**Background**

A firm that hires out inspection equipment to power plants needs a self-driving wheeled inspection robot. It patrols turbine halls and switchgear aisles on taught rounds, reads meters and finds hot spots. Customers change every few weeks, so units get knocks, rough handling in vans and hurried repairs. The firm will take 100 a year.

**Goals**

- Patrol for 8 hours on a charge, at 0.9 m/s or more.
- See meters and hot spots all round, from 35 degrees above level to 25 below, with the line of sight 0.6 to 0.8 m above the floor when level.
- Return to a taught line of sight within 0.2 degrees.
- Cross door thresholds 35 mm high and climb ramps of 12 degrees.
- Charge without help at the firm's docks.
- Let one person change the battery with the robot standing on its wheels, and push a dead robot out of the way.
- Let the depot reach the electronics within 30 minutes, with hand tools.

**Constraints**

- Turn round within an aisle 1 m wide.
- At most 850 mm long, 600 mm wide and 950 mm high, wherever it looks.
- At most 50 kg, for two people to lift.
- Protection to IP54. Halls reach 40 °C, also where the docks stand, and carry fine ash.
- Touching a person at up to 0.25 m/s, in either direction of travel, stops it before anything rigid arrives.
- It never drives over a stair edge or into an open floor hatch, even at full speed.
- People can stop it by hand, and one broken wire must not defeat that stop.
- The docks have two sprung contacts 84 mm apart and 264 mm above the floor, and supply 29.4 V at up to 10 A.

---

**What the aisle and the threshold ask of the wheels**

I size the drive for the full 50 kg, or 123 N on each wheel. A 12 degree ramp takes 50 × 9.81 × sin 12° = 102 N, which is 2.8 N m per wheel on 220 mm tyres. A 35 mm threshold is harder. With all four wheels driven and the load even, the front pair climbs it at a grip of 0.44, with 245 × 0.44 × 0.11 / 2 = 5.9 N m per wheel.

Two driven wheels with castors fail here. A 100 mm castor needs a push of 3.2 times its load at that edge, and the driven pair can't grip that hard. Car steering fails in the aisle. With this wheelbase and 35 degrees of lock, the outer front corner sweeps a circle of about 2 m.

So the robot has four driven wheels on fixed axles and steers by wheel speed. The wheelbase is 400 mm and the track 390 mm, nearly square, which keeps the scrubbing low. A turn on the spot takes 123 × 200/279 × 0.11 = 9.7 N m per wheel, times the floor's friction. Each wheel gets a 100 W, 3,000 rpm gearmotor at 32:1, rated 9 N m and 18 at peak. That covers friction up to 0.93 and gives 1.08 m/s.

**Keeping wheel loads out of the gearbox**

Hire units get dropped off kerbs. I allow 7 g, an estimate to be tested, or 860 N on a wheel. That must not reach a planetary gearbox's output bearing. Each wheel therefore has its own axle of 42CrMo4 steel in two 6003 bearings, inside a turned 6061 housing. The tyre's middle lies only 2 mm outside the outer bearing's middle, so that bearing carries about 950 N. In a turn at a friction of 0.9 the side force is 123 × 0.9 × 195/279 = 77 N, which adds 77 × 110 / 20 = 424 N. Together they stay well under its static rating of about 3 kN. The gearbox's keyed shaft only turns the axle, and it centres the gearbox before the flange screws are tightened.

Each motor has a spring-applied brake of 0.5 N m, or 16 N m at the wheel, with a latching hand release for pushing a dead robot. A switch at each lever keeps the drives off until the lever is back.

**A battery that leaves between the wheels**

The dock's 29.4 V is seven lithium-ion cells in series. On its round the robot draws 104 W, and 85 % of 25.9 V × 40 Ah lasts 8.5 hours.

A battery that lifted out upwards would need the turret and electronics off first. The tyres leave 180 mm between them, so a pack 148 mm wide slides out sideways, through a hatch in the tub's side. It sits 93 mm above the floor, which also keeps the weight low. The plug is behind the left hatch and the grip behind the right one, so a change means twelve M4 screws.

**A sealed tub that gets rid of its heat**

A fan would draw ash in, and a filter would clog between hires. Nearly all the electronics sit in a closed, welded tub of 3 mm 5052 sheet. I estimate 49 W of loss inside. Over roughly 0.7 m² at 7 W/m²K, the wall runs about 10 K above the hall.

The heat still has to reach that wall. The motor drivers sit directly on the tub's shelves. The other units are screwed to a 3 mm tray, which lies on two solid aluminium rails on the same shelves. A rail costs under 1 K at 16 W. Rubber mounts would spare the units some shock but conduct almost nothing.

**Aiming the head**

The cameras sit 95 mm above a tilt axis at 591 mm, so they look out at 686 mm when level. That needs no mast. At full upward tilt the visor reaches 836 mm.

I estimate the head at 2.8 kg with its centre 85 mm from the axis: 2.3 N m. A plain gear train would need a brake to hold that without power. A one-start worm with a lead angle of 3.3 degrees locks itself. A NEMA 17 stepper of 0.45 N m through 60:1, at about 40 % efficiency, gives 10.8 N m near standstill. That leaves room for the 4 N m rating at 40 degrees/s. Pan uses the same unit, where mostly friction and acceleration load it.

A jack screw sets the backlash to 0.03 mm. With 0.01 mm of worm end play at 24 mm radius, the play is 0.1 degrees. At 7 g the head's weight would put 16 N m on the teeth, so a tolerance ring slips at 8 N m. The encoder sits on the output spindle and still knows the angle afterwards.

Worm and wheel are bought as a matched set. The case, motor mount and arms are milled from 6061, and the spindles are turned from stainless steel.

**Shells from bent sheet**

At 100 a year the body, turret and head don't carry moulds. Their skins are 2 and 1.5 mm 5052 sheet, laser-cut, bent, TIG-welded and powder-coated. The process asks for flat facets, bend radii equal to the sheet and straight seams. A dented panel can be beaten out or cut away at the depot. Holes between two weldments are 5.5 mm or wider for M4 screws, because welding moves them.

**Seeing and stopping**

A 3D lidar looks forward from a notch in the turret, and ultrasonic sensors help at both ends. A drop sensor over each tyre watches the floor 324 mm beyond that wheel's contact. Braking from 1.08 m/s at half a g takes 0.12 m, plus reaction.

A foam bumper of the body's full width reaches 40 mm beyond the fender tips, but its rounded corners, right in front of them, only 32 mm. I estimate 37 mm to stop from 0.3 m/s, so the robot goes faster only where lidar and ultrasonic sensors show a clear way. Three stop buttons, the bumper and the brake levers feed a two-channel safety relay. It takes torque off the drivers and drops the contactor. Two of the buttons face astern, on the rear panel and the turret. With those alone, someone in front would have to reach round the turret, so the third sits on the turret's front. Its two contacts lie in series with those of the turret's rear button, one in each channel.

**Cables past a turning head**

The pan turns endlessly, so tilt motor, tilt encoder, lamp and cameras are wired through a slip ring and up the hollow pan spindle. Camera and lamp cables go on through the hollow tilt shaft with a slack loop. Everything that lifts off meets the tub at one connector on each side.

**Putting it together and opening it again**

The tub is welded and coated first. Hubs and gearmotors follow, then drivers, rails and the loaded tray, then the lid. Body, turret and head are built as one unit and lowered on. Wheels and battery come last. For repair, eight screws and two plugs free the whole top, and sixteen more screws open the lid.

**Target by target**

The changes named below for IP54, charging, touch, edges and lifting are not yet in the model that follows, and all of them hold up its release.

- Eight hours: 8.5 by calculation if the new cells also hold 40 Ah, to be tested. Speed: met, 1.08 m/s.
- View: met, all round, +40 to −30 degrees, 686 mm high when level. At +40 the head's tail clears the turret by only about 3 mm, to be checked on the first unit.
- Aim: 0.1 degrees of play per axis, to be tested. The robot's heading error when it stops comes on top; how closely the pan can correct it has still to be worked out.
- Threshold and ramp: enough torque by calculation, to be tested.
- Docking: contacts and voltage match; the unaided approach is to be tested.
- Battery change on its wheels: met, at the price of twelve screws. Pushing by hand and 30 minutes to the electronics: to be tested.
- Aisle: it sweeps 0.91 m, and with a second bumper at most 2 × √(262² + 401²) = 958 mm. That leaves 21 mm on each side if it turns about the middle of its wheels, to be tested. Size: met, 743 × 524 mm for the body, 783 long with that bumper, 836 mm high at the highest tilt, and about 551 mm wide when the head looks down sideways.
- Mass: estimated at 40 kg. The parts may add up to nearly 45, or 46 with that bumper, which leaves 4 kg for what the other changes add. To be weighed. Handholds for the two who lift it are still missing and must be added.
- IP54: missed at the neck, whose covers only shed splashes. Tub, turret and camera box are built for it and are to be tested; the gearmotors lie in the open and must be bought sealed. So must the tilt motor and encoder. Whether sealed motors fit has to be checked, both in the neck and at the wheels, where left and right gearmotors end only 8 mm apart.
- 40 °C: patrol to be tested. Charging is missed: the battery would sit near 49 °C against a usual limit of 45, so as drawn it can charge only in halls under 35 °C. It needs cells rated for charging at 55 °C that still suit the docks' 29.4 V, and their size, mass and capacity have to be checked.
- Touch: going forward, stopping from 0.25 m/s takes about 37 × 0.25/0.3 = 31 mm, too close to the 32 mm at the bumper's corners. These must be made squarer, then tested. Missed going astern, where there is no bumper and the robot only crawls. A second foam bumper must lead the tail by 40 mm, at a height that clears the docks and the drop sensors' view, still to be worked out.
- Edges: to be tested ahead and astern. Missed in a turn on the spot: the tyres swing out to √(240² + 200²) = 312 mm from the middle, 72 mm beyond their track, and no drop sensor looks there. Sensors facing sideways must be added.
- Hand stop: two channels, with buttons behind and in front, to be tested.

design.py (build123d, millimetres) builds the pieces and their assembly, and ends with product, the parts list, where each made piece names the folder of its shop programs. Its other words: bodies: what moves as one, the first standing still; joins: how the copies of a body hold; joints: a tree, each at 0 in the pose drawn; couples: gears, screws, belts and cables; rolls: how it runs on the floor; cables: drawn only; order: each copy with the way it comes from, and how far; show: about six seconds of the product at work; along: threaded on before the wire is fixed; yearly: how many are made in a year; spec: the ratings, loads, sizes and flows of such a product; drives: what moves each axis; tools: tool points with their payload; unit: two parts of one bought reducer or screw. Part 1 of 5:

FILE: design.py
"""Wheeled inspection robot for power plants: four driven wheels, lidar turret, pan-tilt camera head."""

from functools import cache
from math import asin, cos, degrees, hypot, pi, radians, sin, sqrt, tan

from build123d import *


# x is the robot's right, y its heading, z up.
TYRE_D, TYRE_W, TRACK, WHEELBASE = 220, 90, 390, 400
AXLE_Y, AXLE_Z = WHEELBASE / 2, TYRE_D / 2
PAN_Y, PAN_POSE = -30, 72
TILT_AHEAD, TILT_Z, TILT_POSE = 16, 591, 14
TILT_DOWN, TILT_UP = -30, 40
PLATE, SHEET, THIN, FILM = 3, 2, 1.5, 0.5
SEAM = 0.1  # root gap on each side of a weld
EDGE_BREAK = 0.3  # brushed on the outer sheets that are too long to tumble
SEAT, JOURNAL, WORM_JOURNAL = 0.01, 0.01, 0.009  # over size on the diameter: outer rings slide in H7 seats, inner rings are pressed on k5 journals, the worm's on m5
CLEAR = {3: 3.4, 4: 4.5, 5: 5.5, 6: 6.6, 8: 8.4}
CORE = {3: 2.5, 4: 3.3, 5: 4.2, 6: 5, 8: 6.8}
PITCH = {3: 0.5, 4: 0.7, 5: 0.8, 6: 1, 8: 1.25}
CLINCH_HOLE = {4: 5.4, 5: 6.4}
X, Y, Z = Vector(1, 0, 0), Vector(0, 1, 0), Vector(0, 0, 1)
UP, DOWN = (Align.CENTER, Align.CENTER, Align.MIN), (Align.CENTER, Align.CENTER, Align.MAX)


def other(p):
    """The same point on the left side."""
    return Vector(-p.X, p.Y, p.Z)


def across(*half):
    """A symmetric facet from the corners of its right half."""
    return [*half, *map(other, reversed(half))]


def normal(facet):
    """Corners run anticlockwise, seen from outside."""
    return sum((a.cross(b) for a, b in zip(facet, [*facet[1:], facet[0]])), Vector()).normalized()


def flat_of(*corners):
    return Plane(corners[0], z_dir=normal(corners))


def meet(a, b, c):
    """The point that three planes share."""
    p, q, r = a.z_dir, b.z_dir, c.z_dir
    return (q.cross(r) * p.dot(a.origin) + r.cross(p) * q.dot(b.origin) + p.cross(q) * r.dot(c.origin)) / p.dot(q.cross(r))


def at_x(x):
    return Plane((x, 0, 0), z_dir=X)


def at_y(y):
    return Plane((0, y, 0), z_dir=Y)


def at_z(z):
    return Plane((0, 0, z), z_dir=Z)


def both_sides(middle, right):
    return middle | right | {f"{name} left": [other(p) for p in reversed(facet)] for name, facet in right.items()}


def spot(facet, x=None, y=None, z=None, along=X):
    """A sketch plane on the outside of a facet, at the point with the two given coordinates."""
    n = normal(facet)
    given = [plane(v) for plane, v in ((at_x, x), (at_y, y), (at_z, z)) if v is not None]
    return Plane(meet(flat_of(*facet), *given), x_dir=along - n * along.dot(n), z_dir=n)


def folded(skin, names, t, between=(), relief=0, broken=0):
    """Sheet under the named facets of a skin. Each is bent, at a radius of t, from the first before it that shares an edge; edges that meet other facets stand back for a weld,
    as do the free edges of the facets that lie between two walls. relief cuts each bend back at its ends.
    broken chamfers the cut edges, all but a seam's root."""
    edges = {name: list(zip(facet, [*facet[1:], facet[0]])) for name, facet in skin.items()}
    ways = {name: normal(facet) for name, facet in skin.items()}
    beside = {(name, i): (mate, k) for name in names for i, (a, b) in enumerate(edges[name]) for mate in skin
              for k, (c, d) in enumerate(edges[mate]) if (a - d).length + (b - c).length < 0.01}
    bends = [next(edge for edge, (mate, _) in beside.items() if mate == name and edge[0] in names[:n]) for n, name in enumerate(names) if n]
    bent = {*bends, *(beside[edge] for edge in bends)}

    def fold(name, i):
        a, b = edges[name][i]
        return ways[name].get_signed_angle(ways[beside[name, i][0]], b - a) if (name, i) in beside else None

    def back(name, i):
        angle = fold(name, i)
        if angle is None:
            return 1.3 * t * (name in between)
        return t * tan(radians(abs(angle)) / 2) * ((angle > 0) + ((name, i) in bent)) + SEAM * ((name, i) not in bent)

    solids, ends = [], {}
    for name in names:
        n = ways[name]
        lines = [(a + n.cross((b - a).normalized()) * back(name, i), b - a) for i, (a, b) in enumerate(edges[name])]
        corners = []
        for (p, u), (q, v) in zip([lines[-1], *lines], lines):
            turn = u.cross(v).dot(n)
            corners.append([p + u, q] if abs(turn) < 0.1 * u.length * v.length and u.dot(v) > 0 else [p + u * ((q - p).cross(v).dot(n) / turn)])
        ends |= {(name, i): (c[-1], corners[(i + 1) % len(corners)][0]) for i, c in enumerate(corners)}
        points = [p for c in corners for p in c]
        slab = Solid.extrude(Face(Wire.make_polygon([p for p, q in zip(points, [*points[1:], points[0]]) if (p - q).length > 1e-4])), n * -t)
        cut = [(a + b) / 2 - n * depth for side, (a, b) in ends.items() if side[0] == name and side not in bent
               for depth in ((t * (fold(*side) < 0),) if side in beside else (0, t))]
        raw = [e for e in slab.edges() if any((e.center() - p).length < 0.01 for p in cut)]
        solids.append(slab.chamfer(broken, None, raw) if broken and raw else slab)
    for edge in bends:
        (a, b), (d, c), n, angle = ends[edge], ends[beside[edge]], ways[edge[0]], fold(*edge)
        u = (b - a).normalized()
        a, b = a + u * (max((c - a).dot(u), 0) + relief), b + u * (min((d - b).dot(u), 0) - relief)
        section = Face(Wire.make_polygon([a, b, b - n * t, a - n * t]))
        solids.append(Solid.revolve(section, abs(angle), Axis(a - n * 2 * t, u) if angle > 0 else Axis(a + n * t, -u)))
    return solids[0].fuse(*solids[1:], tol=1e-5).clean() if bends else solids[0]


def channel(path, width, t, broken=0):
    """A strip, width wide along x, bent along a path of (y, z) corners; the metal lies to the right of the path."""
    skin = {k: across(Vector(width / 2, *a), Vector(width / 2, *b)) for k, (a, b) in enumerate(zip(path, path[1:]))}
    return folded(skin, list(skin), t, broken=broken)


# Body: corners of the right half, and the planes that they lie in
DECK_Z = 377
deck_rear, deck_corner = Vector(88, -179, DECK_Z), Vector(168, -179, DECK_Z)
deck_side, deck_front = Vector(168, 120, DECK_Z), Vector(64, 187, DECK_Z)
brow_top, brow_low = Vector(88, -340, 357), Vector(88, -340, 327)
TAIL_Y, LIP_Y, LIP_Z, KNEE_Z, CHEEK_X, RECESS_X, RECESS_Y = -301, -361, 239, 277, 187, 130, -291
tail_top, tail_wide = Vector(241, TAIL_Y, 351), Vector(259, TAIL_Y, 302)
lip_in, lip_out = Vector(RECESS_X, LIP_Y, LIP_Z), Vector(213, LIP_Y, LIP_Z)
knee = Vector(CHEEK_X, TAIL_Y, KNEE_Z)
SKIRT_LEAN = 0.05
skirt_plane = Plane(tail_wide, z_dir=(1, 0, -SKIRT_LEAN))


def on_skirt(y, z):
    return meet(skirt_plane, at_y(y), at_z(z))


waist, arch_rear, arch_front, arch_tip = on_skirt(68, 263), on_skirt(143, 357), on_skirt(206, 357), on_skirt(342, 206)
hem = [on_skirt(y, z) for y, z in ((-304, 212), (-266, 230), (105, 208), (180, 226))]
FENDER_X, NOSE_Y, NOSE_X, FOOT_Y = 200, 325, 175, 62
nose_top = Vector(NOSE_X, NOSE_Y, 314)
slope_plane, wing_plane = flat_of(deck_corner, tail_top, deck_side), flat_of(deck_front, deck_side, nose_top)
fender_plane = flat_of(arch_front, arch_tip, arch_tip - X)
cheek_top = meet(flat_of(deck_rear, brow_top, tail_top), at_x(CHEEK_X), at_y(TAIL_Y))
cheek_low = meet(flat_of(brow_top, brow_low, knee), flat_of(lip_in, lip_out, knee), at_x(RECESS_X))
foot = meet(slope_plane, flat_of(tail_top, tail_wide, waist), at_y(FOOT_Y))
fender_rear = meet(slope_plane, wing_plane, at_x(FENDER_X))
fender_top = meet(flat_of(fender_rear, arch_rear, arch_front), fender_plane, at_x(FENDER_X))
fender_low = meet(wing_plane, fender_plane, at_x(FENDER_X))
nose_low = meet(fender_plane, at_x(NOSE_X), at_y(NOSE_Y))
recess_top, recess_mid, recess_low = (Vector(p.X, RECESS_Y, p.Z) for p in (brow_low, cheek_low, lip_in))
BODY = both_sides(
    {"plateau": across(deck_rear, deck_corner, deck_side, deck_front), "rear slope": across(brow_top, deck_rear), "brow": across(brow_low, brow_top),
     "front slope": across(deck_front, nose_top), "nose": across(nose_top, nose_low), "roof": across(recess_top, brow_low)},
    {"side slope": [deck_corner, tail_top, foot, fender_rear, deck_side], "hip": [deck_rear, tail_top, deck_corner], "quarter": [deck_rear, brow_top, cheek_top, tail_top],
     "shoulder": [tail_top, tail_wide, waist, foot], "skirt": [tail_wide, *hem, arch_tip, arch_front, arch_rear, waist],
     "heel": [tail_wide, lip_out, hem[0]], "tail": [cheek_top, knee, tail_wide, tail_top], "gore": [knee, lip_out, tail_wide],
     "cheek": [brow_top, brow_low, cheek_low, knee, cheek_top], "lip": [cheek_low, lip_in, lip_out, knee],
     "flare": [foot, waist, arch_rear], "ramp": [foot, arch_rear, fender_rear], "fender": [fender_rear, arch_rear, arch_front, fender_top],
     "fender front": [fender_top, arch_front, arch_tip, nose_low, fender_low], "fender wall": [fender_rear, fender_top, fender_low],
     "wing": [deck_front, deck_side, fender_rear, fender_low, nose_top], "nose cheek": [fender_low, nose_low, nose_top],
     "jamb": [brow_low, recess_top, recess_mid, cheek_low], "jamb foot": [cheek_low, recess_mid, recess_low, lip_in]})

# Turret: each wall has its foot on a line between two corners, and leans in by so much at the top
TURRET_FOOT, TURRET_Z, BAY_FLOOR, BAY_ROOF, BAY_Y = DECK_Z + 3, 545, 450, 527, 58
turret_plan = [Vector(x, y, TURRET_FOOT) for x, y in ((-87, -175), (87, -175), (117, -157), (162, -82), (144, 128), (62, 181), (-62, 181))]
turret_walls = [flat_of(a, b, b + Z * (TURRET_Z - TURRET_FOOT) + Z.cross(b - a).normalized() * lean)
                for a, b, lean in zip(turret_plan, turret_plan[1:], (46, 51, 52, 36, 30, 26))]


def rib(k, z):
    """The corner between wall k and the next, at height z."""
    return meet(turret_walls[k], turret_walls[k + 1], at_z(z))


def on_flank(y, z):
    return meet(turret_walls[3], at_y(y), at_z(z))


TURRET = both_sides(
    {"back": across(rib(0, TURRET_FOOT), rib(0, TURRET_Z)), "top": across(*(rib(k, TURRET_Z) for k in range(5))),
     "front": across(rib(4, BAY_FLOOR), rib(4, TURRET_FOOT)), "peak": across(rib(4, TURRET_Z), rib(4, BAY_ROOF)),
     "bay floor": across(on_flank(BAY_Y, BAY_FLOOR), rib(3, BAY_FLOOR), rib(4, BAY_FLOOR)),
     "bay wall": across(on_flank(BAY_Y, BAY_ROOF), on_flank(BAY_Y, BAY_FLOOR)),
     "bay roof": across(rib(4, BAY_ROOF), rib(3, BAY_ROOF), on_flank(BAY_Y, BAY_ROOF))},
    {"chamfer": [rib(0, TURRET_FOOT), rib(1, TURRET_FOOT), rib(1, TURRET_Z), rib(0, TURRET_Z)],
     "splay": [rib(1, TURRET_FOOT), rib(2, TURRET_FOOT), rib(2, TURRET_Z), rib(1, TURRET_Z)],
     "flank": [rib(2, TURRET_FOOT), rib(3, TURRET_FOOT), rib(3, BAY_FLOOR), on_flank(BAY_Y + 4, 484), on_flank(BAY_Y + 8, 512), rib(3, BAY_ROOF), rib(3, TURRET_Z), rib(2, TURRET_Z)],
     "bow": [rib(3, TURRET_FOOT), rib(4, TURRET_FOOT), rib(4, BAY_FLOOR), rib(3, BAY_FLOOR)],
     "temple": [rib(3, BAY_ROOF), rib(4, BAY_ROOF), rib(4, TURRET_Z), rib(3, TURRET_Z)]})

# A flange is welded into the turret's foot; screws from under the deck draw it down on the gasket's stops
SILL_W, SILL_SCREW_IN, SILL_HOLE = 20, 11, 5.5


def on_sill(k, plane):
    return meet(turret_walls[k].offset(-SHEET - SILL_SCREW_IN), at_z(TURRET_FOOT), plane)


SILL_SCREWS = [(p.X, p.Y) for p in across(on_sill(0, at_x(52)), on_sill(2, at_y(-125)), on_sill(3, at_y(-20)), on_sill(3, at_y(98)), on_sill(5, at_x(50)))]

# Head, about the tilt axis: y is the way it looks
HOOD_Z, HOOD_X, BELT_TOP, BELT_LOW, JOWL_X, JOWL_Z = 142, 115, 84, 44, 100, 30
visor, nape, tail_tip = Vector(102, 212, HOOD_Z), Vector(102, -148, HOOD_Z), Vector(90, -191, 101)
belt = [Vector(HOOD_X, y, z) for y, z in ((167, BELT_TOP), (-84, BELT_TOP), (-82, BELT_LOW), (167, BELT_LOW))]
jowl = [Vector(JOWL_X, y, z) for y, z in ((92, JOWL_Z), (-80, JOWL_Z), (-36, -12), (-14, -27), (22, -27))]
HOOD = both_sides(
    {"crown": across(nape, visor), "back": across(tail_tip, nape)},
    {"side": [visor, nape, belt[1], belt[0]], "belt": belt, "bevel": [belt[3], belt[2], jowl[1], jowl[0]], "jowl": jowl,
     "upper corner": [nape, tail_tip, belt[1]], "lower corner": [belt[1], tail_tip, belt[2]]})
PAN = Location((0, PAN_Y, 0), (0, 0, PAN_POSE))
HEAD = PAN * Location((0, TILT_AHEAD, TILT_Z), (TILT_POSE, 0, 0))

# Tub and what it holds
TUB_X, TUB_Y, TUB_Z, SHELF_Z, BELLY_Z, WELL_Y, RIM = 140, 284, 322, 200, 90, 145, 28
INSIDE_X = TUB_X - PLATE - SEAM
LEG_Y, LEG_Z, GUSSET, GUSSET_Y = 247, 72, (58, 14, 108), 244
GASKET, SQUEEZED, STOP_D = 3, 2, {3: 6, 4: 7}  # closed-cell EPDM foam, 0.05 MPa as squeezed; a steel stop round each screw sets the squeeze
LID_Z, SILL_Z = TUB_Z + SQUEEZED, DECK_Z + SQUEEZED
LID_TOP = LID_Z + SHEET
LID_HOLE = 5.5  # wide, for the scatter of the four bent and welded rims
SIDE_SCREWS = [(TUB_X - 18, y) for y in range(-240, 241, 120)]
END_SCREWS = [(x, 18 - TUB_Y) for x in (-95, 0, 95)]
LID_SCREWS = [(s * x, s * y) for s in (1, -1) for x, y in SIDE_SCREWS + END_SCREWS]
HATCH_W, HATCH_H, HATCH_Z, PANEL_W, PANEL_H, PANEL_Z = 224, 55, 277.5, 262, 74, 279
PANEL_LUGS, LUG_R = [(x, z) for x in (-39, 39) for z in (248, 307)], 7
PANEL_SCREWS = [(x, z) for x in (-122, 122) for z in (254, 302)] + PANEL_LUGS
PANEL_Y = TUB_Y + SQUEEZED + SHEET
FASCIA_STUDS = [(x, 224) for x in (-60, -20, 20, 60)]
STUD_SEAL, STUD_SEAL_SQUEEZED = (4, 9, 1.2), 1  # a sealing washer under each nut, inside the tub
# The battery slides out sideways between the wheels, through a hatch in either side; a foam pad on each hatch holds it.
# Its two hoops stand 4 clear of it all round, wider than the hatch that leads it in. Three slick-faced pads in each take up the play and the weld's scatter; it slides with 70 N
BATTERY, BATTERY_NOTCH, BATTERY_Z, STRAP_X, STRAP_W, STRAP_FOOT, STRAP_PLAY, STRAP_PAD = (276, 148, 98), (30, 40), BELLY_Z + PLATE, 65, 40, 18, 4, (32, 20)
# One polarised plug carries power, charge and data. It goes in from the left hatch, with 23 mm or more for a finger on either side, and the shut hatch keeps it from backing out
BATTERY_SOCKET = Plane((BATTERY_NOTCH[0] - BATTERY[0] / 2, -32, BATTERY[2] - BATTERY_NOTCH[1] / 2 - 2), x_dir=-Y, z_dir=-X)
BATTERY_PLUG, PLUG_NOSE, PLUG_KEY, PLUG_GRIP = (42, 22, 28), (36, 16, 14), 6, 0.04
BATTERY_LEADS = {"plus": 16, "charge": 9, "minus": 2, "data": -4}
SIDE_HATCH, SIDE_OPENING, PAD, PAD_T, PAD_Z = (172, 139), (BATTERY[1] + 4, BATTERY[2] + 4), (120, 30), 6, 118
SIDE_HATCH_Z, SIDE_OPENING_Z = LEG_Z + SIDE_HATCH[1] / 2, BATTERY_Z + SIDE_OPENING[1] / 2
HATCH_SCREWS = [(y, SIDE_HATCH_Z + s * (SIDE_HATCH[1] / 2 - 8)) for y in (-76, 0, 76) for s in (-1, 1)]
# The tray is the cold plate of the computer and the other units. It is screwed to a solid rail on each shelf, which leads their heat into the welded tub
# The middle screw stands off centre, between the units; the tray's holes are wide, for the scatter of the weldment
RAIL, RAIL_Y, RAIL_SCREWS, RAIL_TAP, RAIL_NOTCH, TRAY_HOLE = (216, 20, 30), 160, [(x, 0) for x in (-95, 12, 95)], 8.5, (12, 4), 5.5
RAIL_DOWEL, RAIL_DOWELS, SHELF_DOWEL_HOLE = (4, 12), [(-75, 0), (75, 0)], 4.4
RAIL_DOWEL_SEAT = (RAIL_DOWEL[0] - 0.02, RAIL_DOWEL[1] - PLATE + 1)
MOUNTS = [(x, y - RAIL_Y) for x, y in RAIL_SCREWS]
TRAY_Z = SHELF_Z + PLATE + RAIL[2]
TRAY_TOP = TRAY_Z + PLATE
TRAY_SCREWS = [(s * x, s * y) for s in (1, -1) for x, y in MOUNTS]
DRIVER_Y, MOTOR_WAY = 224, (98, -203)
# A drop sensor over each tyre looks down at 45 degrees, at the floor in that wheel's track 324 beyond where the tyre touches
DROP, DROP_ARM, DROP_END, DROP_RUN = Vector(228, -260, 264), (30, 12), 14, 30
DROP_WAY = DROP + (0, DROP_RUN, DROP_RUN)
GROMMET_HOLE, SMALL_GROMMET, TRUNK_HOLE, TRUNK_Y = 20, 12, 34, -22
# Ways through the split grommets, as (x, y, diameter)
MOTOR_WAYS = {"motor": (3.5, 0, 6), "encoder": (-3.5, -3, 5), "brake": (-3, 4, 3), "lever": (2, 6.5, 2.5)}
TRUNK_WAYS = {"stop": (7, -11, 3), "head": (1, -5, 5), "supply": (9, 2, 4), "lidar": (0, 10, 5), "bus": (-9, 3, 3), "speaker": (-10, -5, 2.5), "turret stop": (-4, -12, 3)}
HEAD_WAYS = {"camera": (0, -4, 3.5), "lamp": (0, 4, 2.5)}
# One size 10B connector in each side of the tub joins it to all that lifts off. Each has three modules: Ethernet, coaxial, and 25 contacts of 4 A.
HARNESS_Z, HARNESS_CUT, HARNESS_BODY, HARNESS_SCREWS = 265, (60, 35), (73, 43), [(x, y) for x in (-41.5, 41.5) for y in (-16, 16)]
HARNESS_FLANGE, SOCKET_H, PLUG_H, GLAND_OUT, GLAND_H, GLAND_PITCH = 93, 29, 60, 65, 20, 8.5
# Its leads, as (side, y behind the socket, diameter, way in the plug's gland): way 0 is the middle one, and 1 to 7 run round from the outermost by the front; a spare way is plugged
LEADS = {"right tail": (1, -26, 3, 7), "right aerial": (1, -20, 2.5, 6), "turret stop": (1, -14, 3, 5), "stop": (1, -7, 3, 1), "head": (1, 0, 5, 4), "supply": (1, 7, 4, 0),
         "right lamp": (1, 14, 3, 3), "right nose": (1, 21, 3, 2),
         "left tail": (-1, -21, 3, 7), "left aerial": (-1, -14, 2.5, 6), "speaker": (-1, -7, 2.5, 1), "bus": (-1, 0, 3, 4), "left nose": (-1, 7, 3, 2),
         "left lamp": (-1, 14, 3, 3), "lidar": (-1, 21, 5, 0)}
BEAM_Y, BEAM_X, BEAM_WEB, BEAM_SCREW, POST_X, STAY_SCREW_X, STAY_W = (-85, 41), 167, 16, (160, 30), 70, 50, 26
BRACKET_T, BRACKET_W, BRACKET_Z, HEAVY_WASHER = 4, 44, 329, 2
POSTS = [(x, y) for x in (-POST_X, POST_X) for y in BEAM_Y]
BEAM_SCREWS = [(s * BEAM_SCREW[0], y + BEAM_SCREW[1]) for y in BEAM_Y for s in (-1, 1)]
STAY_SCREWS = {name: [spot(BODY[name], x=x, y=y) for x in (-STAY_SCREW_X, STAY_SCREW_X)] for name, y in (("rear slope", -315), ("front slope", 224))}
# Bought units: middle, size, and the screws in their ears
EAR = 2
UNITS = {"Computer": ((-57, 75), (96, 130, 48), [(x, y) for x in (-36, 36) for y in (-70, 70)]),
         "Radio": ((60, 114), (84, 62, 26), [(0, -36), (0, 36)]),
         "Ethernet switch": ((60, 36), (84, 46, 26), [(0, -28), (0, 28)]),
         "Converter": ((-57, -120), (70, 56, 28), [(-40, 0), (40, 0)]),
         "Contactor": ((82, -120), (40, 40, 50), [(0, -25), (0, 25)]),
         "Safety relay": ((41.5, -126), (37, 64, 45), [(0, -37), (0, 37)]),
         "Fuse block": ((7, -116), (28, 46, 30), [(0, -28), (0, 28)]),
         "Charge diode": ((-30, -160), (44, 18, 20), [(-27, 0), (27, 0)])}
PORT_W, PORT_DEPTH = 8.5, 4
PORTS = {"Computer": {"supply": (39, -55), "usb": (39, -44), "motion": (39, -33), "speaker": (39, -22), "network": (39, -10)},
         "Radio": {"supply": (20, -18), "network": (0, -18), "right aerial": (30, 18), "left aerial": (-26, 18)},
         "Ethernet switch": {"supply": (30, -10), "poe": (18, -10), "head": (-6, -10), "lidar": (-18, -10), "service": (30, 10), "radio": (10, 10), "computer": (-30, 10)},
         "Converter": {"in": (25, 16), "out": (25, 0)},
         "Contactor": {"in": (-10, -9), "rear": (10, -9), "front": (10, 9), "coil": (-10, 9)},
         "Fuse block": {"in": (-7, -15), "out": (7, -15), "minus": (-7, 15), "rear": (-7, 0), "front": (7, 15), "tap": (7, 0)},
         "Charge diode": {"minus": (-14, 0), "plus": (0, 0), "out": (14, 0)},
         "Safety relay": {name: (12 * (k % 3 - 1), 12 * (2 - k // 3)) for k, name in enumerate((
             "supply", "bumper", "turret stop", "status", "front", "head", "front left lever", "front right lever", "out", "reset", "rear", "stop", "rear left lever", "rear right lever"))},
         "Servo driver": {"plus": (12, -18), "minus": (-16, -18), "bus": (-2, -6), "stop": (30, 20), "battery": (-26, 32),
                          **{f"{side} {name}": (s * x, y) for side, s in (("right", 1), ("left", -1)) for name, x, y in (("motor", 52, -2), ("encoder", 54, 28), ("brake", 60, 14))}}}
DRIVER_SIZE, DRIVER_SCREWS = (136, 94, 31), [(x, y) for x in (-73, 73) for y in (-24, 24)]
BOARD_T, BOARD_POST = 1.6, 8
BOARDS = {"Power board": ((60, -42), (90, 80)), "Motion board": ((-57, -45), (90, 70)), "Pan-tilt board": ((0, -85), (100, 74))}

SOCKETS = {
    "Power board": {"supply": (22, -32), "gauge": (-10, -32), "relay": (-38, -20), "motion": (-38, -4), "pan-tilt": (-38, 12),
                    "computer": (-26, 33), "converter": (-8, 33), "switch": (10, 33), "radio": (28, 33)},
    "Motion board": {**dict(zip(("rear left drop", "left tail", "rear driver", "right tail", "rear right drop"), ((x, -29) for x in range(-28, 29, 14)))),
                     **dict(zip(("left nose", "left lamp", "front driver", "right lamp", "right nose"), ((x, 29) for x in range(-28, 29, 14)))),
                     "relay": (-39, -14), "dock eye": (-30, 3), "dock feeler": (-30, -10),
                     "computer": (-39, 0), "front left drop": (-39, 15), "supply": (39, -15), "pan-tilt": (39, 0), "front right drop": (39, 15)},
    "Pan-tilt board": {"supply": (-22, 31), "bus": (30, 31), "slip ring": (5, 31), "pan motor": (-44, -12), "pan encoder": (44, 10),
                       "lamp": (30, -31), "microphone": (-24, -31), "climate": (44, -12), "stop": (-44, 14)}}


def board_holes(name):
    w, h = BOARDS[name][1]
    return [(i * (w / 2 - 5), k * (h / 2 - 5)) for i in (-1, 1) for k in (-1, 1)]


def shifted(middle, points):
    return [(middle[0] + x, middle[1] + y) for x, y in points]


UNIT_SCREWS = [p for middle, _, ears in UNITS.values() for p in shifted(middle, ears)]
RAIL_NOTCHES = [x if y < 0 else -x for x, y in UNIT_SCREWS if abs(abs(y) - RAIL_Y) <= RAIL[1] / 2]  # for the clinch nuts under either end of the tray
TRAY_POSTS = [p for name in ("Power board", "Motion board") for p in shifted(BOARDS[name][0], board_holes(name))]

# Rear panel, as (x, z)
MAIN_SWITCH, START_BUTTON, STOP_BUTTON, LAN_SOCKET = (-95, 288), (-98, 262), (88, 268), (-60, 285)
USB_SOCKET, USB_SPAN, GAUGE, GAUGE_SPAN = (-62, 300), 24, (0, 299), 54
CHARGE_Z, CHARGE_BLOCK, CONTACT_X, CHARGE_SCREW_X = 264, (112, 20, 12), 42, 28
CHARGE_TAP, CONTACT_RING, RING_SEAT, CONTACT_BUSH = 7.5, (6, 1.5), (9.2, 1.15), (5.3, 12, 5)
DOCK_EYE_Z, DOCK_EYE_L, DOCK_BOSS_R, FEELER_Z, FEELER_L = 3, 14, 12, 232, 13  # the eye finds the dock's beacon, and the feeler ends the run into it
PANEL_VENTS, PANEL_VENT, MEMBRANE = [(-27, 285), (27, 285)], (24, 4), (32, 10, 0.3)
VENT_Z, BUMPER_WAY = 275, (60, 290)
FASCIA_X, KEEL_X = 74, 50
fascia_top, fascia_knee, keel_low = Vector(FASCIA_X, -TUB_Y - SHEET, 241), Vector(FASCIA_X, -TUB_Y - SHEET, 197), Vector(KEEL_X, -241, 115)
keel_plane = flat_of(keel_low, fascia_knee, fascia_knee - X)
keel_high, keel_wide = meet(keel_plane, at_x(KEEL_X), at_z(152)), meet(keel_plane, at_x(FASCIA_X), at_z(184))
keel_neck = meet(keel_plane, at_x(KEEL_X - 2 * SHEET), at_z(164))
FASCIA = both_sides({"face": across(fascia_knee, fascia_top), "keel": across(keel_low, keel_high, keel_neck, keel_wide, fascia_knee)},
                    {"cheek": [keel_high, keel_low, Vector(KEEL_X, -232, 120), Vector(KEEL_X, -228, 142), Vector(KEEL_X, -214, 150), Vector(KEEL_X, -214, 178)]})

# Fittings on the skins
FEELER, FASCIA_STRIP_Z = spot(FASCIA["face"], x=0, z=FEELER_Z), 220
SHOULDER_STRIP, SHOULDER_SCREWS = spot(BODY["shoulder"], y=-72, z=325, along=Y), [(-85, 0), (85, 0)]
TAIL_SENSOR, AERIAL = spot(BODY["tail"], x=215, z=309), spot(BODY["quarter"], x=141, y=-250)
AERIAL_LEAN, DRAIN = Vector(0.24, -0.22, 0.95), spot(BODY["quarter"], x=196, y=-288)
BROW_SLOT, BROW_SLOTS = (56, 4), [spot(BODY["rear slope"], x=x, y=-327) for x in (-52, 52)]
CORNER_VENT, CORNER_VENT_Z, CORNER_VENT_PITCH = (12, 4), 340, 12
CORNER_VENTS = [spot(BODY[name], x=x + k * CORNER_VENT_PITCH, z=CORNER_VENT_Z) for name, x, count in (("cheek", 128, 5), ("tail", 200, 3)) for k in range(count)]
NOSE_SENSORS = [spot(BODY["nose"], x=x, z=255) for x in (-125, 125)]
NOSE_LAMPS = [spot(BODY["nose"], x=x, z=288) for x in (-80, 80)]
STATUS_LAMP, TURRET_STOP = spot(TURRET["back"], x=0, z=527), spot(TURRET["back"], x=0, z=495)
FRONT_STOP = spot(TURRET["front"], x=40, z=415)  # beside the speaker, and below the lidar's view
MICROPHONE = spot(TURRET["splay"], y=-110, z=418)
CLIMATE_PROBE, SPEAKER = spot(TURRET["splay left"], y=-110, z=418), spot(TURRET["front"], x=0, z=415)
# The bumper is as wide as the body, at ankle height, and its face leads the fenders' tips by its whole travel
BUMPER, BUMPER_TRAVEL = Plane((0, 321, 105), x_dir=-X, z_dir=Y), 40
BUMPER_SIZE = (524, 40, round(arch_tip.Y) + BUMPER_TRAVEL - BUMPER.origin.Y)
BUMPER_BEAM, BUMPER_STAY, BUMPER_STUDS = (510, 18), (30, 46), [(s * x, 0) for s in (1, -1) for x in (104, 122)]
BEZEL, BEZEL_FLOOR = (76, 34, 6), 2
LIDAR_Y, LIDAR_SCREWS, LIDAR_WAY, LIDAR_W, LIDAR_PLUG_L = 104, [(x, y) for x in (-24, 24) for y in (-18, 18)], (-102, 468), 65, 45


def contour(z, *steps, edge=0.5, bore=False):
    """(radius, z) corners of a stepped shaft or bore, from z through (diameter, end) steps, with its edges chamfered."""
    way, points = 1 if bore else -1, []
    sizes = [d for d, _ in steps]
    for (d, end), before, after in zip(steps, [d_free := 999 * way, *sizes], [*sizes[1:], d_free]):
        a, b = (min(edge, max(way * (beside - d), 0) / 4) for beside in (before, after))
        points += [(d / 2 + way * a, z)] * bool(a) + [(d / 2, z + a), (d / 2, end - b)] + [(d / 2 + way * b, end)] * bool(b)
        z = end
    return points


# Wheel drive: z runs outward along the axle from the tub's side
GEARBOX_PILOT, GEARBOX_PCD, GEARBOX_SHAFT, SPIGOT_D, HUB_FLANGE = 50, 70, 14, 56, 6  # 60 mm planetary gearbox, square flange
# The gearbox is centred by its own shaft in the axle before its screws are drawn tight; its pilot has play, so that the two pairs of bearings don't fight
GEAR_RATIO, PILOT_PLAY, BRAKE_LEVER, LEVER_Z, LEVER_SWITCH = 32, 0.3, (50, 20), -115, (14, 20, 12)
B6003, B6805, B698 = (17, 35, 10), (25, 37, 7), (8, 19, 6)
HUB_BEARINGS, HUB_SEAL, HUB_SEAL_Z = (28, 48), (25, 35, 7), 60
HUB_SHOULDER, HUB_END = HUB_BEARINGS[1] + B6003[2], HUB_SEAL_Z + HUB_SEAL[2]
HUB_OUTSIDE = contour(-2.8, (SPIGOT_D, 0), (82, HUB_FLANGE), (46, HUB_END))
HUB_INSIDE = contour(-2.8, (GEARBOX_PILOT + PILOT_PLAY, 1), (31, HUB_BEARINGS[0]), (B6003[1] + SEAT, HUB_END), bore=True)
CLIP_T, CLIP_GROOVE, CLIP_DEPTH, CLIP_LUG = 1.5, 1.6, 1, 5.4  # DIN 472
SNAP_DEPTH, SNAP_W = 0.6, 2.3  # snap ring SB, without lugs
WHEEL_PILOT, WHEEL_PCD, WHEEL_SEAT, WHEEL_FACE, WHEEL_NUT_Z, RIM_DISC = 40, 60, 15, 77, 83, 8
AXLE_START, AXLE_END, SOCKET_END, AXLE_KEY, AXLE_KEY_Z = 2, 102, 24, (5, 18), 68.5
AXLE_RELIEF, SOCKET_RELIEF = (9.4, 3), (19.4, 3)
AXLE_OUTSIDE = contour(AXLE_START, (26, HUB_BEARINGS[0] - 2), (22.5, HUB_BEARINGS[0]), (B6003[0] + JOURNAL, HUB_SHOULDER - 0.5), (WHEEL_SEAT - 0.02, WHEEL_NUT_Z - AXLE_RELIEF[1]), (12, AXLE_END))
FLANGE_OUTSIDE = contour(HUB_SHOULDER, (22.5, HUB_SHOULDER + 1.5), (HUB_SEAL[0], WHEEL_FACE - 8), (74, WHEEL_FACE), (WHEEL_PILOT - 0.05, WHEEL_NUT_Z))
FLANGE_INSIDE = contour(HUB_SHOULDER, (WHEEL_SEAT, WHEEL_NUT_Z), bore=True, edge=0.3)
CAP_END, CAP_ROOF = 110, 4
CAP_OUTSIDE = contour(WHEEL_NUT_Z, (38, CAP_END), edge=1.5)
CAP_INSIDE = contour(WHEEL_NUT_Z, (30, CAP_END - CAP_ROOF), (CLEAR[5], CAP_END), bore=True, edge=0.01)
AXLE_SPACER = (B6003[0] + 0.1, 22, HUB_BEARINGS[1] - HUB_BEARINGS[0] - B6003[2])
TYRE_MID = TRACK / 2 - TUB_X
DRIVES = [Plane((s * TUB_X, y, AXLE_Z), x_dir=Y * s, z_dir=X * s).location for y in (-AXLE_Y, AXLE_Y) for s in (1, -1)]
WHEELS = ["right rear wheel", "left rear wheel", "right front wheel", "left front wheel"]

# Worm unit of pan and tilt: z is the spindle, the worm lies along x
# Worm and wheel are a gear maker's matched set. The wheel is throated round the ground worm, so that a tooth bears along a line of 8 mm:
# on one tooth alone 200 MPa under the head's weight, 265 at the rated 4 N m, and 375 when the clutch slips
MODULE, TEETH, WORM_D, WHEEL_FACE_W, BACKLASH, FLANK = 0.8, 60, 14, 8, 0.015, 20
WORM_Y, LEAD = (WORM_D + MODULE * TEETH) / 2, pi * MODULE
THROAT_R, WHEEL_D = WORM_D / 2 - MODULE, MODULE * (TEETH + 3)
CASE_BACK, CASE_FACE, CASE_R, CASE_TOP, CASE_ROOM, CASE_FLOOR, CASE_PCD, CASE_BORE = -22, 21, 35, 52, 52, -7, 60, 27
FOOT_X, FOOT_T, FOOT_HOLES = 45, 8, [(x, z) for x in (-40, 40) for z in (-13, 12)]
CASE_SCREWS = [(CASE_PCD / 2, 0), (0, 45), (-CASE_PCD / 2, 0), (0, -CASE_PCD / 2)]
CASE_SEAL, STEPPER_PILOT, STEPPER_HOLES, STEPPER_W, STEPPER_L, STEPPER_SHAFT, STEPPER_TAP = (25, 32, 4), 22, 31, 42, 39, (5, 24), 4.5  # NEMA 17
WORM_BEARINGS, WORM_RELIEF, WORM_THREAD, WORM_SHIM = (-20.5, 14.5), 14, 10.5, 0.3  # the shim is picked at assembly, to leave 0.01 of end play
COUPLING_D, COUPLING_HUB, COUPLING_TENON, SHAFT_FLAT = 12, 5, (3, 2), 2  # Oldham coupling: hub, disc and hub, all as long
COUPLING_BORE, COUPLING_GAP = 5.5, 0.4  # a long motor shaft enters the disc's bore; its hub is set by a gauge from the motor's face, to leave the disc end play
COUPLING_Z = WORM_BEARINGS[1] + B698[2] + 1
WORM_END = COUPLING_Z + COUPLING_HUB
WORM_TIP_PLAY = 0.008  # g5: the worm is screwed in past the wheel, and its tip slides into the far bearing
WORM_OUTSIDE = contour(WORM_BEARINGS[0], (B698[0] - WORM_TIP_PLAY, WORM_BEARINGS[0] + B698[2]), (10.4, -WORM_THREAD), (WORM_D + 2 * MODULE, WORM_THREAD), (10.4, WORM_BEARINGS[1]),
                       (B698[0] + WORM_JOURNAL, WORM_BEARINGS[1] + B698[2]), (STEPPER_SHAFT[0] - 0.02, WORM_END), edge=0.3)
MOTOR_Z, MOUNT_SPIGOT_Z, MOUNT_BORE, MOUNT_TAIL = WORM_END + COUPLING_HUB + STEPPER_SHAFT[1], WORM_BEARINGS[1] + B698[2] + WORM_SHIM, 16, (47, 16)
MOUNT_SCREWS, MOUNT_GRIP, STEPPER_GRIP, COUNTERBORE = [(y - WORM_Y, 0) for y in (-5, 5)], 12, 16, {3: 6, 4: 8}
SPINDLE_D, JOURNAL_D, SPINDLE_BORE, SPINDLE_BEARINGS = B6805[0] - 0.05, B6805[0] + JOURNAL, 15, (13, 38)
NOSE_FLANGE, NOSE_END, ENCODER_PCD, ENCODER_T, COLLAR_Z = 5, 47, 44, 12, 60
# The nose has play in the case. Its four screws, at 1 N m on conical spring washers, grip it with 720 N, twice what the mesh gives when the clutch slips.
# They stay as they are while the jack screw, at 1.5 N m, shifts the nose until 0.03 of backlash is left; its travel takes up 0.09 of wear.
# The jack screw slants forward, so that a straight key reaches it on the finished robot: the pan's behind a plug in the lidar bay, the tilt's through the neck's front with the head astern
NOSE_PLAY, NOSE_HOLE, NOSE_WASHER = 0.6, 4.8, (4.3, 9, 1.2)  # DIN 6796, drawn flat at its fitted height
JACK_D, JACK_L, JACK_Z, JACK_SLANT, JACK_SPOT, JACK_SPOT_R, KEY_HOLE = 5, 10, 15, 25, 8, 36.5, 7
JACK = Plane((0, 0, JACK_Z), x_dir=Z, z_dir=-X.rotate(Axis.Z, JACK_SLANT))
NOSE_OUTSIDE = contour(9, (CASE_ROOM - NOSE_PLAY, CASE_FACE), (69, CASE_FACE + NOSE_FLANGE), (50, NOSE_END))
# A shim is picked for each outer ring: the one at the shoulder centres the wheel's throat on the worm, and the one at the snap ring leaves 0.01 to 0.04 of end play
SPINDLE_SHIM, NOSE_BORE = 0.3, 33
NOSE_SHOULDER, NOSE_CLIP_Z = SPINDLE_BEARINGS[1] + B6805[2] + SPINDLE_SHIM, SPINDLE_BEARINGS[0] - SPINDLE_SHIM - CLIP_T
NOSE_INSIDE = contour(9, (B6805[1] + SEAT, NOSE_SHOULDER), (NOSE_BORE, NOSE_END), bore=True)
SPINDLE_SPACER = (JOURNAL_D + 0.1, 28.5, SPINDLE_BEARINGS[1] - SPINDLE_BEARINGS[0] - B6805[2])
SPINDLE_RELIEF = (24.6, SPINDLE_BEARINGS[0] + B6805[2] + 1.5, SPINDLE_BEARINGS[1] - 1.5)
WHEEL_OUTSIDE = contour(-WHEEL_FACE_W / 2, (WHEEL_D, WHEEL_FACE_W / 2), (35, 10), (28.5, SPINDLE_BEARINGS[0]), edge=0.3)
CLUTCH = (SPINDLE_D, B6805[0] + 2, WHEEL_FACE_W)
WHEEL_INSIDE = contour(-WHEEL_FACE_W / 2, (CLUTCH[1], WHEEL_FACE_W / 2), (SPINDLE_D + 0.03, SPINDLE_BEARINGS[0]), bore=True, edge=0.3)
SPINDLE_KEY, SHAFT_CLIP = (4, 8), (23.9, 1.3, 1.2)  # DIN 6885, DIN 471
SHAFT_GROOVE_Z = -WHEEL_FACE_W / 2 - SHAFT_CLIP[1]
KEY_SEAT, KEY_WAY = {4: 2.5, 5: 3}, {4: 1.8, 5: 2.3}
V25, V50 = (4, 4.7, 6), (5, 5.5, 7)  # V-rings of type A: height of the section, width of the body, fitted width (within 0.8 and 1)
POST_L, FRAME_T, PLATTER_T, PLATTER_D, PLATTER_PCD, PLATTER_PILOT = 80, 6, V50[2], 52, 42, 24
POST_SHIM = (5.3, 12, 2)  # picked for each post, 0 to 4 thick, to suit the welded turret's height; the turret's top keeps its distance from the platter
FRAME_Z = DECK_Z - SHEET + POST_SHIM[2] + POST_L
PAN_UNIT = Location((0, PAN_Y, FRAME_Z + FRAME_T - CASE_BACK), (0, 0, -90))
NECK_Z, NECK_T = FRAME_Z + FRAME_T - CASE_BACK + COLLAR_Z + PLATTER_T, 4
# The spindle's bore ends in a spout above the neck's floor, and a grommet shuts it round the four cables
SPOUT_D, SPOUT_Z, SPOUT_GROMMET = 20, NECK_Z + NECK_T + 4, 8
SPOUT_END = SPOUT_Z - PAN_UNIT.position.Z
SPOUT_WAYS = {"motor": (2.9, -3.6, 4), "encoder": (3.4, 1.4, 3), "lamp": (-1.2, 2, 2.5), "camera": (-3.6, -2.6, 3.5)}
PAN_OUTSIDE = contour(CASE_BACK + 0.5, (SPINDLE_D, SPINDLE_BEARINGS[0]), (JOURNAL_D, COLLAR_Z), (PLATTER_D, COLLAR_Z + PLATTER_T), (PLATTER_PILOT, COLLAR_Z + PLATTER_T + 3),
                      (SPOUT_D, SPOUT_END))
PAN_INSIDE = contour(CASE_BACK + 0.5, (SPINDLE_BORE, SPOUT_END), bore=True, edge=1)
SLIP_RING_PCD, ROTOR_END = 35, FRAME_T + 8
# A rubber sleeve turns the slip ring. It grips the rotor with one end and the spindle's bore with the other, and bends between them, in a counterbore, when the nose is shifted
SLEEVE_BORE, SLEEVE_D, SLEEVE_GRIP, SLEEVE_FREE, SLEEVE_ROOM = 11.5, SPINDLE_BORE + 0.5, 12, 12, 18
SLEEVE_L, SLEEVE_SEAT_Z = 2 * SLEEVE_GRIP + SLEEVE_FREE, CASE_BACK - FRAME_T + ROTOR_END + SLEEVE_FREE
TILT_SHIFT, ARM_X, ARM_T, ARM_HUB, ARM_KEY, ARM_SET, ARM_SCREWS = 36.5, 75, 10, 20, 46, 166, (85, 115)
TILT_UNIT = PAN * Plane((TILT_SHIFT, TILT_AHEAD, TILT_Z), x_dir=-Y, z_dir=-X).location
ARM_BORE, DOWEL_Z, DOWEL, DOWEL_IN, DOWEL_HOLE = 22, sum(ARM_SCREWS) / 2, (4, 16), 9, (4.2, 6)
TILT_HALF, TILT_SHOULDER, TILT_BORE = ARM_X + ARM_T / 2 + 2, ARM_X - ARM_T / 2, 14
TILT_OUTSIDE = contour(TILT_SHIFT - TILT_HALF, (ARM_BORE - 0.02, TILT_SHIFT - TILT_SHOULDER), (SPINDLE_D, SPINDLE_BEARINGS[0]), (JOURNAL_D, COLLAR_Z), (29, COLLAR_Z + 4),
                       (SPINDLE_D, TILT_SHIFT + TILT_SHOULDER), (ARM_BORE - 0.02, TILT_SHIFT + TILT_HALF))
TILT_INSIDE = contour(TILT_SHIFT - TILT_HALF, (TILT_BORE, TILT_SHIFT + TILT_HALF), bore=True, edge=1.5)
TILT_KEYS, TILT_WINDOW, TILT_WINDOW_Z = (TILT_SHIFT - ARM_X, TILT_SHIFT + ARM_X), (28, 10), 82
BACK_TAP, BUFFER_D, BUFFER_Z, BUFFER_END = 9.5, 10, 10, 22
# The arm's lower edge meets a buffer 1 degree past the range, and its horn 0.7 degrees past it: at every heading before the head can touch the turret
BUFFER_ANGLE = degrees(asin(BUFFER_D / CASE_PCD))
ARM_EDGE, ARM_HORN = BUFFER_ANGLE - TILT_DOWN + 1, 180 - BUFFER_ANGLE - TILT_UP - 0.7
BUSH_OUTSIDE, BUSH_INSIDE = contour(0, (BUFFER_D, BUFFER_Z), (8, BUFFER_END), edge=0.3), contour(0, (5.2, BUFFER_END), bore=True, edge=0)
WORM_UNITS = [PAN_UNIT, TILT_UNIT]
SPINDLES = [PAN_UNIT * Rot(Z=PAN_POSE), TILT_UNIT * Rot(Z=180 - ARM_KEY - TILT_POSE)]
WORMS = [unit * Plane((0, WORM_Y, 0), x_dir=Y, z_dir=X).location for unit in WORM_UNITS]

# Neck, about the pan axis
NECK_X, NECK_REAR, NECK_FRONT, NECK_TOP, NECK_SCREW, NECK_DRAIN = TILT_SHOULDER - V25[2], -82, 72, 646, (45, 572), (-43, 560)
NECK_PLAY = 0.3  # between each upright of the base and the covers, for the powder coat and the bends' scatter

neck_side = [Vector(NECK_X, y, z) for y, z in ((NECK_REAR, NECK_Z - 2), (NECK_FRONT, NECK_Z - 2), (NECK_FRONT, 601), (46, NECK_TOP), (NECK_REAR, NECK_TOP))]
NECK = {"side": neck_side} | {name: [b, a, Vector(SEAM, a.Y, a.Z), Vector(SEAM, b.Y, b.Z)]
                              for name, a, b in zip(("front", "slope", "top", "rear"), neck_side[1:], [*neck_side[2:], neck_side[0]])}
NECK_SCREWS = [Plane((s * NECK_SCREW[0], y, NECK_SCREW[1]), z_dir=(0, y, 0)) for s in (1, -1) for y in (NECK_REAR, NECK_FRONT)]
FOOT_SCREWS = [(TILT_SHIFT - z, TILT_AHEAD - x) for x, z in FOOT_HOLES]
# Where the key for each jack screw passes the wall
PAN_KEY_WAY = spot(TURRET["bay wall"], x=(PAN_Y - BAY_Y + SHEET / 2) * tan(radians(JACK_SLANT)), z=PAN_UNIT.position.Z + JACK_Z)
TILT_KEY_WAY = spot(NECK["front"], x=TILT_SHIFT - JACK_Z, z=TILT_Z - (NECK_FRONT - (THIN + NECK_T) / 2 - TILT_AHEAD) * tan(radians(JACK_SLANT)))

# Camera box
BULKHEAD_Y, FRAME_Y, BOX_FLOOR, LENS_X, LENS_Z, CAMERA_H, HEAD_WAY = 76, 160, 50, 40, 95, 50, (-97, 72)
FACE_Y = FRAME_Y + SQUEEZED + PLATE
FACE_SCREWS, FACE_OPENING, FACE_OPENING_Z = [(x, z) for x in (-90, 0, 90) for z in (59.5, 134)], (184, 63), 96.5
CAMERA_SCREWS = [(x, y) for x in (-14, 14) for y in (108, 140)]
GLASS_D, GLASS_T, LENS_HOLE, WINDOW_PCD, WINDOW_RING = 38, 2, 32, 48, 1.2
BEZEL_OUTSIDE = contour(0, (56, 7), edge=1)
BEZEL_INSIDE = contour(0, (GLASS_D + 0.3, GLASS_T + WINDOW_RING), (LENS_HOLE + 1, 7), bore=True, edge=0.3)
PIVOT_OUTSIDE, PIVOT_SCREW_Y, PIVOT_TAP = contour(0, (48, 9), edge=1.5), 16, 5.5
CONTACT_HEAD, CONTACT_L = (16, 3), 27
CONTACT_OUTSIDE = contour(-CONTACT_L, (5, 0), CONTACT_HEAD)


def section(outside, inside=None):
    """Half the section of a round piece, to revolve about z."""
    inside = inside or [(0, outside[0][1]), (0, outside[-1][1])]
    return Plane.XZ * Face(Wire.make_polygon([*outside, *reversed(inside)]))


def ring(bore, outside, width, z=0, edge=0.3):
    return section(contour(z, (outside, z + width), edge=edge), contour(z, (bore, z + width), bore=True, edge=edge))


def drilled(d, depth):
    """The room that a drill leaves, down from z = 0, with its point."""
    return Solid.revolve(section([(0.01, -depth - d / 2 / tan(radians(59))), (d / 2, -depth), (d / 2, 0)]), 360, Axis.Z)


def tapped(d, depth):
    """A blind tapped hole, down from z = 0."""
    return drilled(CORE[d], depth + 3 * PITCH[d]) + Solid.make_cylinder(d / 2, depth, Plane.XY.offset(-depth))


def key_seat(d, key, z):
    """The seat of a parallel key on the +x side of a shaft."""
    width, length = key
    return Solid.extrude(Plane((d / 2 - KEY_SEAT[width], 0, z), x_dir=Z, z_dir=X) * slot(length, width), X * width)


def key_way(d, width, z0, z1):
    return Solid.make_box(d / 2 + KEY_WAY[width], width, z1 - z0, Plane((0, -width / 2, z0)))


def slot(length, width):
    with BuildSketch() as sketch:
        SlotOverall(length, width)
    return sketch.face()


def mirrored(piece):
    with BuildPart() as part:
        add(mirror(piece, Plane.YZ, mode=Mode.PRIVATE))
    return part.part


def rims(edges):
    """Of a slot's edges, those that run round its two mouths."""
    return [e for e in edges if e.length > 1.5 * SHEET]


def pierce(d, wall=SHEET):
    """A hole through one wall, for a place on its outside."""
    return Solid.make_cylinder(d / 2, wall + 2, Plane.XY.offset(-wall - 1))


# ---------------------------------------------------------------- chassis

def make_tub_side(broken=EDGE_BREAK):
    half = [(LEG_Y - 16, LEG_Z), (LEG_Y, LEG_Z + 18), (LEG_Y, SHELF_Z - PLATE), (TUB_Y, SHELF_Z - PLATE), (TUB_Y, TUB_Z)]
    wall = [Vector(TUB_X, y, z) for y, z in half] + [Vector(TUB_X, -y, z) for y, z in reversed(half)]
    skin = {"wall": wall, "rim": [wall[5], wall[4], wall[4] - X * RIM, wall[5] - X * RIM]}
    with BuildPart() as part:
        add(folded(skin, list(skin), PLATE, broken=broken))
        with BuildSketch(Plane.YZ.offset(TUB_X)):
            with Locations((-AXLE_Y, AXLE_Z), (AXLE_Y, AXLE_Z)):
                Circle(SPIGOT_D / 2 + 0.15)
                Rectangle(GEARBOX_SHAFT + 6, AXLE_Z - LEG_Z + 1, align=(Align.CENTER, Align.MAX))  # the gearmotor's shaft rises through this slot
                with PolarLocations(GEARBOX_PCD / 2, 4, 45):
                    Circle(CLEAR[5] / 2)
            with Locations((0, HARNESS_Z)):
                RectangleRounded(*HARNESS_CUT, 2)
                with Locations(*HARNESS_SCREWS):
                    Circle(CLINCH_HOLE[4] / 2)
            with Locations((0, SIDE_OPENING_Z)):
                RectangleRounded(*SIDE_OPENING, 3)
            with Locations(*HATCH_SCREWS):
                Circle(CLINCH_HOLE[4] / 2)
            with Locations((DROP_WAY.Y, DROP_WAY.Z), (-DROP_WAY.Y, DROP_WAY.Z)):
                Circle(SMALL_GROMMET / 2)
        extrude(amount=-PLATE, mode=Mode.SUBTRACT)
        with Locations(*[(x, y, TUB_Z) for x, y in SIDE_SCREWS]):
            Hole(CLINCH_HOLE[4] / 2, PLATE)
    return part.part


def end_opening():
    with BuildSketch() as sketch:
        with Locations((0, HATCH_Z)):
            RectangleRounded(HATCH_W, HATCH_H, 5)
        with Locations(*PANEL_LUGS):
            Circle(LUG_R, mode=Mode.SUBTRACT)
    return sketch.sketch


def make_tub_end():
    rim_x, step_z = TUB_X - RIM - 2 * SEAM, TUB_Z - 2 * PLATE - 1
    ear_x, ear_z = rim_x + PLATE / 2, TUB_Z - PLATE - SEAM  # the ear closes the corner under the side's rim; its relief is welded shut
    wall = [Vector(x, -TUB_Y, z) for x, z in ((INSIDE_X, SHELF_Z), (INSIDE_X, ear_z - PLATE), (INSIDE_X - PLATE, ear_z), (ear_x, ear_z), (ear_x, step_z), (rim_x, step_z), (rim_x, TUB_Z))]
    skin = {"wall": across(*wall), "rim": across(wall[-1], wall[-1] + Y * RIM), "shelf": across(Vector(INSIDE_X, -WELL_Y - SEAM, SHELF_Z), wall[0])}
    with BuildPart() as part:
        add(folded(skin, list(skin), PLATE))
        with BuildSketch(Plane.XZ.offset(TUB_Y)):
            add(end_opening())
            with Locations(*PANEL_SCREWS):
                Circle(CLINCH_HOLE[4] / 2)
            with Locations(*FASCIA_STUDS):
                Circle(CLEAR[4] / 2)
            with Locations((0, FEELER_Z)):
                Circle(CLEAR[8] / 2)
        extrude(amount=-PLATE, mode=Mode.SUBTRACT)
        with BuildSketch(Plane.XY.offset(SHELF_Z)):
            with Locations(*MOUNTS):
                Circle(CLEAR[4] / 2)
            with Locations(*shifted((0, -RAIL_Y), RAIL_DOWELS)):
                Circle(SHELF_DOWEL_HOLE / 2)
            with Locations(*shifted((0, -DRIVER_Y), DRIVER_SCREWS)):
                Circle(CLINCH_HOLE[4] / 2)
            with Locations(MOTOR_WAY, (-MOTOR_WAY[0], MOTOR_WAY[1])):
                Circle(GROMMET_HOLE / 2)
        extrude(amount=PLATE, mode=Mode.SUBTRACT)
        with Locations(*[(x, y, TUB_Z) for x, y in END_SCREWS]):
            Hole(CLINCH_HOLE[4] / 2, PLATE)
    return part.part


def make_battery_well():
    with BuildPart() as part:
        add(channel([(WELL_Y, SHELF_Z + PLATE), (WELL_Y, BELLY_Z), (-WELL_Y, BELLY_Z), (-WELL_Y, SHELF_Z + PLATE)], 2 * INSIDE_X, PLATE))
    return part.part


def make_gusset():
    top, foot, height = GUSSET
    with BuildPart() as part:
        with BuildSketch():
            Polygon((0, 0), (-top, 0), (-top, -8), (-foot, -height), (0, -height), align=None)
        extrude(amount=PLATE / 2, both=True)
    return part.part


def make_body_bracket():
    with BuildPart() as part:
        add(channel([(0, -32), (0, 0), (32, 0)], BRACKET_W, BRACKET_T))
        with Locations((0, BEAM_SCREW[0] - TUB_X)):
            Hole(7 / 2, BRACKET_T)  # wide, for the scatter of two weldments
    return part.part


def make_drop_arm():
    """About its sensor, which looks along z."""
    (width, flange), reach = DROP_ARM, DROP.X - TUB_X - SEAM
    with BuildPart() as part:
        with Locations(((DROP_END - reach) / 2, 0)):
            add(channel([(-width / 2, -flange), (-width / 2, 0), (width / 2, 0), (width / 2, -flange)], reach + DROP_END, SHEET))
        Hole(12.3 / 2)
    return part.part


def make_bumper_stay():
    width, foot = BUMPER_STAY
    with BuildPart() as part:
        add(channel([(0, foot), (0, 0), (LEG_Y + SEAM + PLATE - BUMPER.origin.Y, 0)], width, PLATE))
        with Locations(*[Plane((0, 0, TUB_X - x), z_dir=Y) for x, _ in BUMPER_STUDS[:2]]):
            add(pierce(CLEAR[5], PLATE), mode=Mode.SUBTRACT)
    return part.part


def make_bumper_beam(broken=EDGE_BREAK):
    (length, flange), y = BUMPER_BEAM, BUMPER_SIZE[1] / 2 + PLATE
    with BuildPart() as part:
        add(channel([(y, flange), (y, -PLATE), (-y, -PLATE), (-y, flange)], length, PLATE, broken))
        with Locations(*BUMPER_STUDS):
            Hole(5 / 2)
        with Locations((-BUMPER_WAY[0], 0)):
            Hole(SMALL_GROMMET / 2)
    return part.part


def hatch_blank():
    with BuildSketch() as sketch:
        with Locations((0, SIDE_HATCH_Z)):
            RectangleRounded(*SIDE_HATCH, 6)
        with Locations(*HATCH_SCREWS):
            Circle(CLEAR[4] / 2, mode=Mode.SUBTRACT)
    return sketch.sketch


def make_battery_hatch():
    with BuildPart() as part:
        extrude(hatch_blank(), PLATE)
    return part.part


def gasket(outside, inside, screws):
    with BuildPart() as part:
        with BuildSketch():
            add(outside)
            add(inside, mode=Mode.SUBTRACT)
            with Locations(*screws):
                Circle(STOP_D[4] / 2 - 0.1, mode=Mode.SUBTRACT)
        extrude(amount=GASKET)
    return part.part
